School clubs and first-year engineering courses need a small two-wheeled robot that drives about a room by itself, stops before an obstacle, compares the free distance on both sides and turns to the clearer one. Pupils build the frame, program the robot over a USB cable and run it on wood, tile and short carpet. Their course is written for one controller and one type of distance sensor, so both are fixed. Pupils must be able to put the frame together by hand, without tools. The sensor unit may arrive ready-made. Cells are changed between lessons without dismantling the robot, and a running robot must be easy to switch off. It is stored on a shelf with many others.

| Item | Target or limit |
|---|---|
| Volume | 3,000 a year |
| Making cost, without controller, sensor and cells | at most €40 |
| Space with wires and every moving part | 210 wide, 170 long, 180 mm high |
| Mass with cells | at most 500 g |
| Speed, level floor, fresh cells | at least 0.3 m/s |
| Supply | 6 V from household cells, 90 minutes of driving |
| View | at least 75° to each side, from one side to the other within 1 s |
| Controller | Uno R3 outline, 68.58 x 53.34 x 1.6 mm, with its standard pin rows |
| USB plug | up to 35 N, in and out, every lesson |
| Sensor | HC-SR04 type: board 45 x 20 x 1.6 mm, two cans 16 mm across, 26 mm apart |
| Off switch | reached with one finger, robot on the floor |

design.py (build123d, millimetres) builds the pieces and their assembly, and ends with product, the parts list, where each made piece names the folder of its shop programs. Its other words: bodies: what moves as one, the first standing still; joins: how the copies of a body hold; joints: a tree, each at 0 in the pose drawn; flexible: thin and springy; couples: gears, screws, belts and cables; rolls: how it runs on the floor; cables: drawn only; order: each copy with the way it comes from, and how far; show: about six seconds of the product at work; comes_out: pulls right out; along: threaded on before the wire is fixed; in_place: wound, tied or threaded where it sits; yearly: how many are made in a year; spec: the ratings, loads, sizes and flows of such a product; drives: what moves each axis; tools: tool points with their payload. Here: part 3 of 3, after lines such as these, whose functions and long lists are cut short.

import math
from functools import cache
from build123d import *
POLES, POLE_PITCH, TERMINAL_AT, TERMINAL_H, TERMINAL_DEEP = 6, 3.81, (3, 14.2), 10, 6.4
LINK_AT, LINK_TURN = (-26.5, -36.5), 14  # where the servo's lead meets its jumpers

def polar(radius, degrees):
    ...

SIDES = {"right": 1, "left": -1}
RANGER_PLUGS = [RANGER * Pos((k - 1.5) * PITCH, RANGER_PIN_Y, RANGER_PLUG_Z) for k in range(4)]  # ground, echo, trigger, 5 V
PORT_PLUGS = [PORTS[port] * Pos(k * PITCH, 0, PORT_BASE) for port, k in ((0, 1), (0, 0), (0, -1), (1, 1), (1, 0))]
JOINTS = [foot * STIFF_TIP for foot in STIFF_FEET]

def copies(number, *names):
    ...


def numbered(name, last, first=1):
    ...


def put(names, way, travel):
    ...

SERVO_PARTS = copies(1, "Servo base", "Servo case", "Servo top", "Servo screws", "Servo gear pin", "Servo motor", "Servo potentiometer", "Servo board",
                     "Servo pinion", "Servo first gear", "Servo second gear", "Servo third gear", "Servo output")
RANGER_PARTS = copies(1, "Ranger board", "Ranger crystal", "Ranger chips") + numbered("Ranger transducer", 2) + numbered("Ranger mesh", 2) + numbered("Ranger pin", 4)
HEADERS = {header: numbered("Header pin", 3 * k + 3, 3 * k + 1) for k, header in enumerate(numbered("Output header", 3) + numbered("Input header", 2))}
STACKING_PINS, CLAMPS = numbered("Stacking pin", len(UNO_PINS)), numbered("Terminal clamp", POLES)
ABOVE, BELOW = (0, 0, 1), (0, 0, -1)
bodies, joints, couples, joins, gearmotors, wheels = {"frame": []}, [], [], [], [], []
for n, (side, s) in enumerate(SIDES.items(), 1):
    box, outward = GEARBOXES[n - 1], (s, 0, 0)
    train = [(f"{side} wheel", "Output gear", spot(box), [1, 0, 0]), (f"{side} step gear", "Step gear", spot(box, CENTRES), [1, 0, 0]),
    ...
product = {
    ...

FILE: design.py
    "order": [
        *gearmotors,
        {"put": ["Top deck-1"]},
        *[put([f"@{side} drive"], BELOW, 40) for side in SIDES],  # the deck lies upside down; its seat and the upright's hole then trap each gear motor
        {"group": "floor", "steps": [{"put": ["Lower deck-1"]}, put(["Front skid-1", "Rear skid-1"], BELOW, 10), put(numbered("Battery pad", 2), ABOVE, 5)]},
        put(["@floor"], BELOW, 20),
        *wheels,
        put(["Board holder-1", "Board holder-2"], ABOVE, 10),
        put(["Board stop-1"], ABOVE, 12),
        put(copies(1, "Controller board", "Controller sockets", "Controller chips", "Controller USB and cans"), ABOVE, 20),
        {"group": "shield", "steps": [{"put": ["Motor shield-1"]}, put(["Stacking sockets-1", *STACKING_PINS], ABOVE, 15), put(["Terminal block-1", *CLAMPS, *numbered("Terminal screw", POLES)], ABOVE, 6),
                                      *[put([header, *pins], ABOVE, 6) for header, pins in HEADERS.items()]]},
        put(["@shield"], ABOVE, 20),
        # The ranger goes into the glue's last layer, while that is soft; two screws take the whole head off the horn again
        {"group": "head", "steps": [{"put": ["Cap-1"]}, put(["Strip-1"], BELOW, 5), {"put": ["Glue-1"], "in_place": "poured"}, put(RANGER_PARTS, ABOVE, 8)]},
        {"group": "pan unit", "steps": [{"put": SERVO_PARTS}, put(["Horn-1"], ABOVE, 6), put(["Horn screw-1"], ABOVE, 8), put(["@head"], ABOVE, 8), put(numbered("Head screw", 2), BELOW, 8)]},
        put(["Servo tape-1"], ABOVE, 5),
        put(["@pan unit"], ABOVE, 30),
        put(numbered("Wire link", 2), ABOVE, 10),
        *[put(copies(k, "Socket plug", "Socket contact"), [round(v, 4) for v in Plane(at).z_dir], 12) for k, at in enumerate(RANGER_PLUGS + PORT_PLUGS + JOINTS, 1)],
        *[put(copies(k, "Pin plug", "Pin contact"), (0, 1, 0), 10) for k in range(1, 5)],
        {"group": "servo link", "steps": [{"put": ["Servo plug-1", *numbered("Servo contact", 3)]}, *[put(copies(k, "Pin plug", "Pin contact"), (*polar(-1, LINK_TURN), 0), 10) for k in range(5, 8)]]},
        put(["@servo link"], (*polar(-1, LINK_TURN), 0), 50),
        {"group": "battery", "steps": [{"put": copies(1, "Battery box", "Power switch", "Switch knob") + numbered("Battery link", 3) + numbered("Battery contact", 2)},
                                       put(numbered("Battery pad", 4, 3), BELOW, 5), put(numbered("Cell", 4), ABOVE, 20), put(["Battery lid-1"], (0, -1, 0), 60)]},
        {"put": ["@battery"], "path": [[0, 0, 3], [0, 100, 0]]},
        {"put": ["Cable tie-1", "Lead stop-1", *numbered("Motor tie", 2)], "in_place": "tied"},
    ],
    "show": [
        {"move": {"roll": 160}, "seconds": 1.6},
        {"move": {"pan": 70}, "seconds": 0.8},
        {"move": {"pan": -78}, "seconds": 1.3},
        {"move": {"pan": 0}, "seconds": 0.8},
        {"move": {"roll": 40}, "seconds": 1.5},
    ],
    "spec": {"grams": 450, "volts": 6},
}
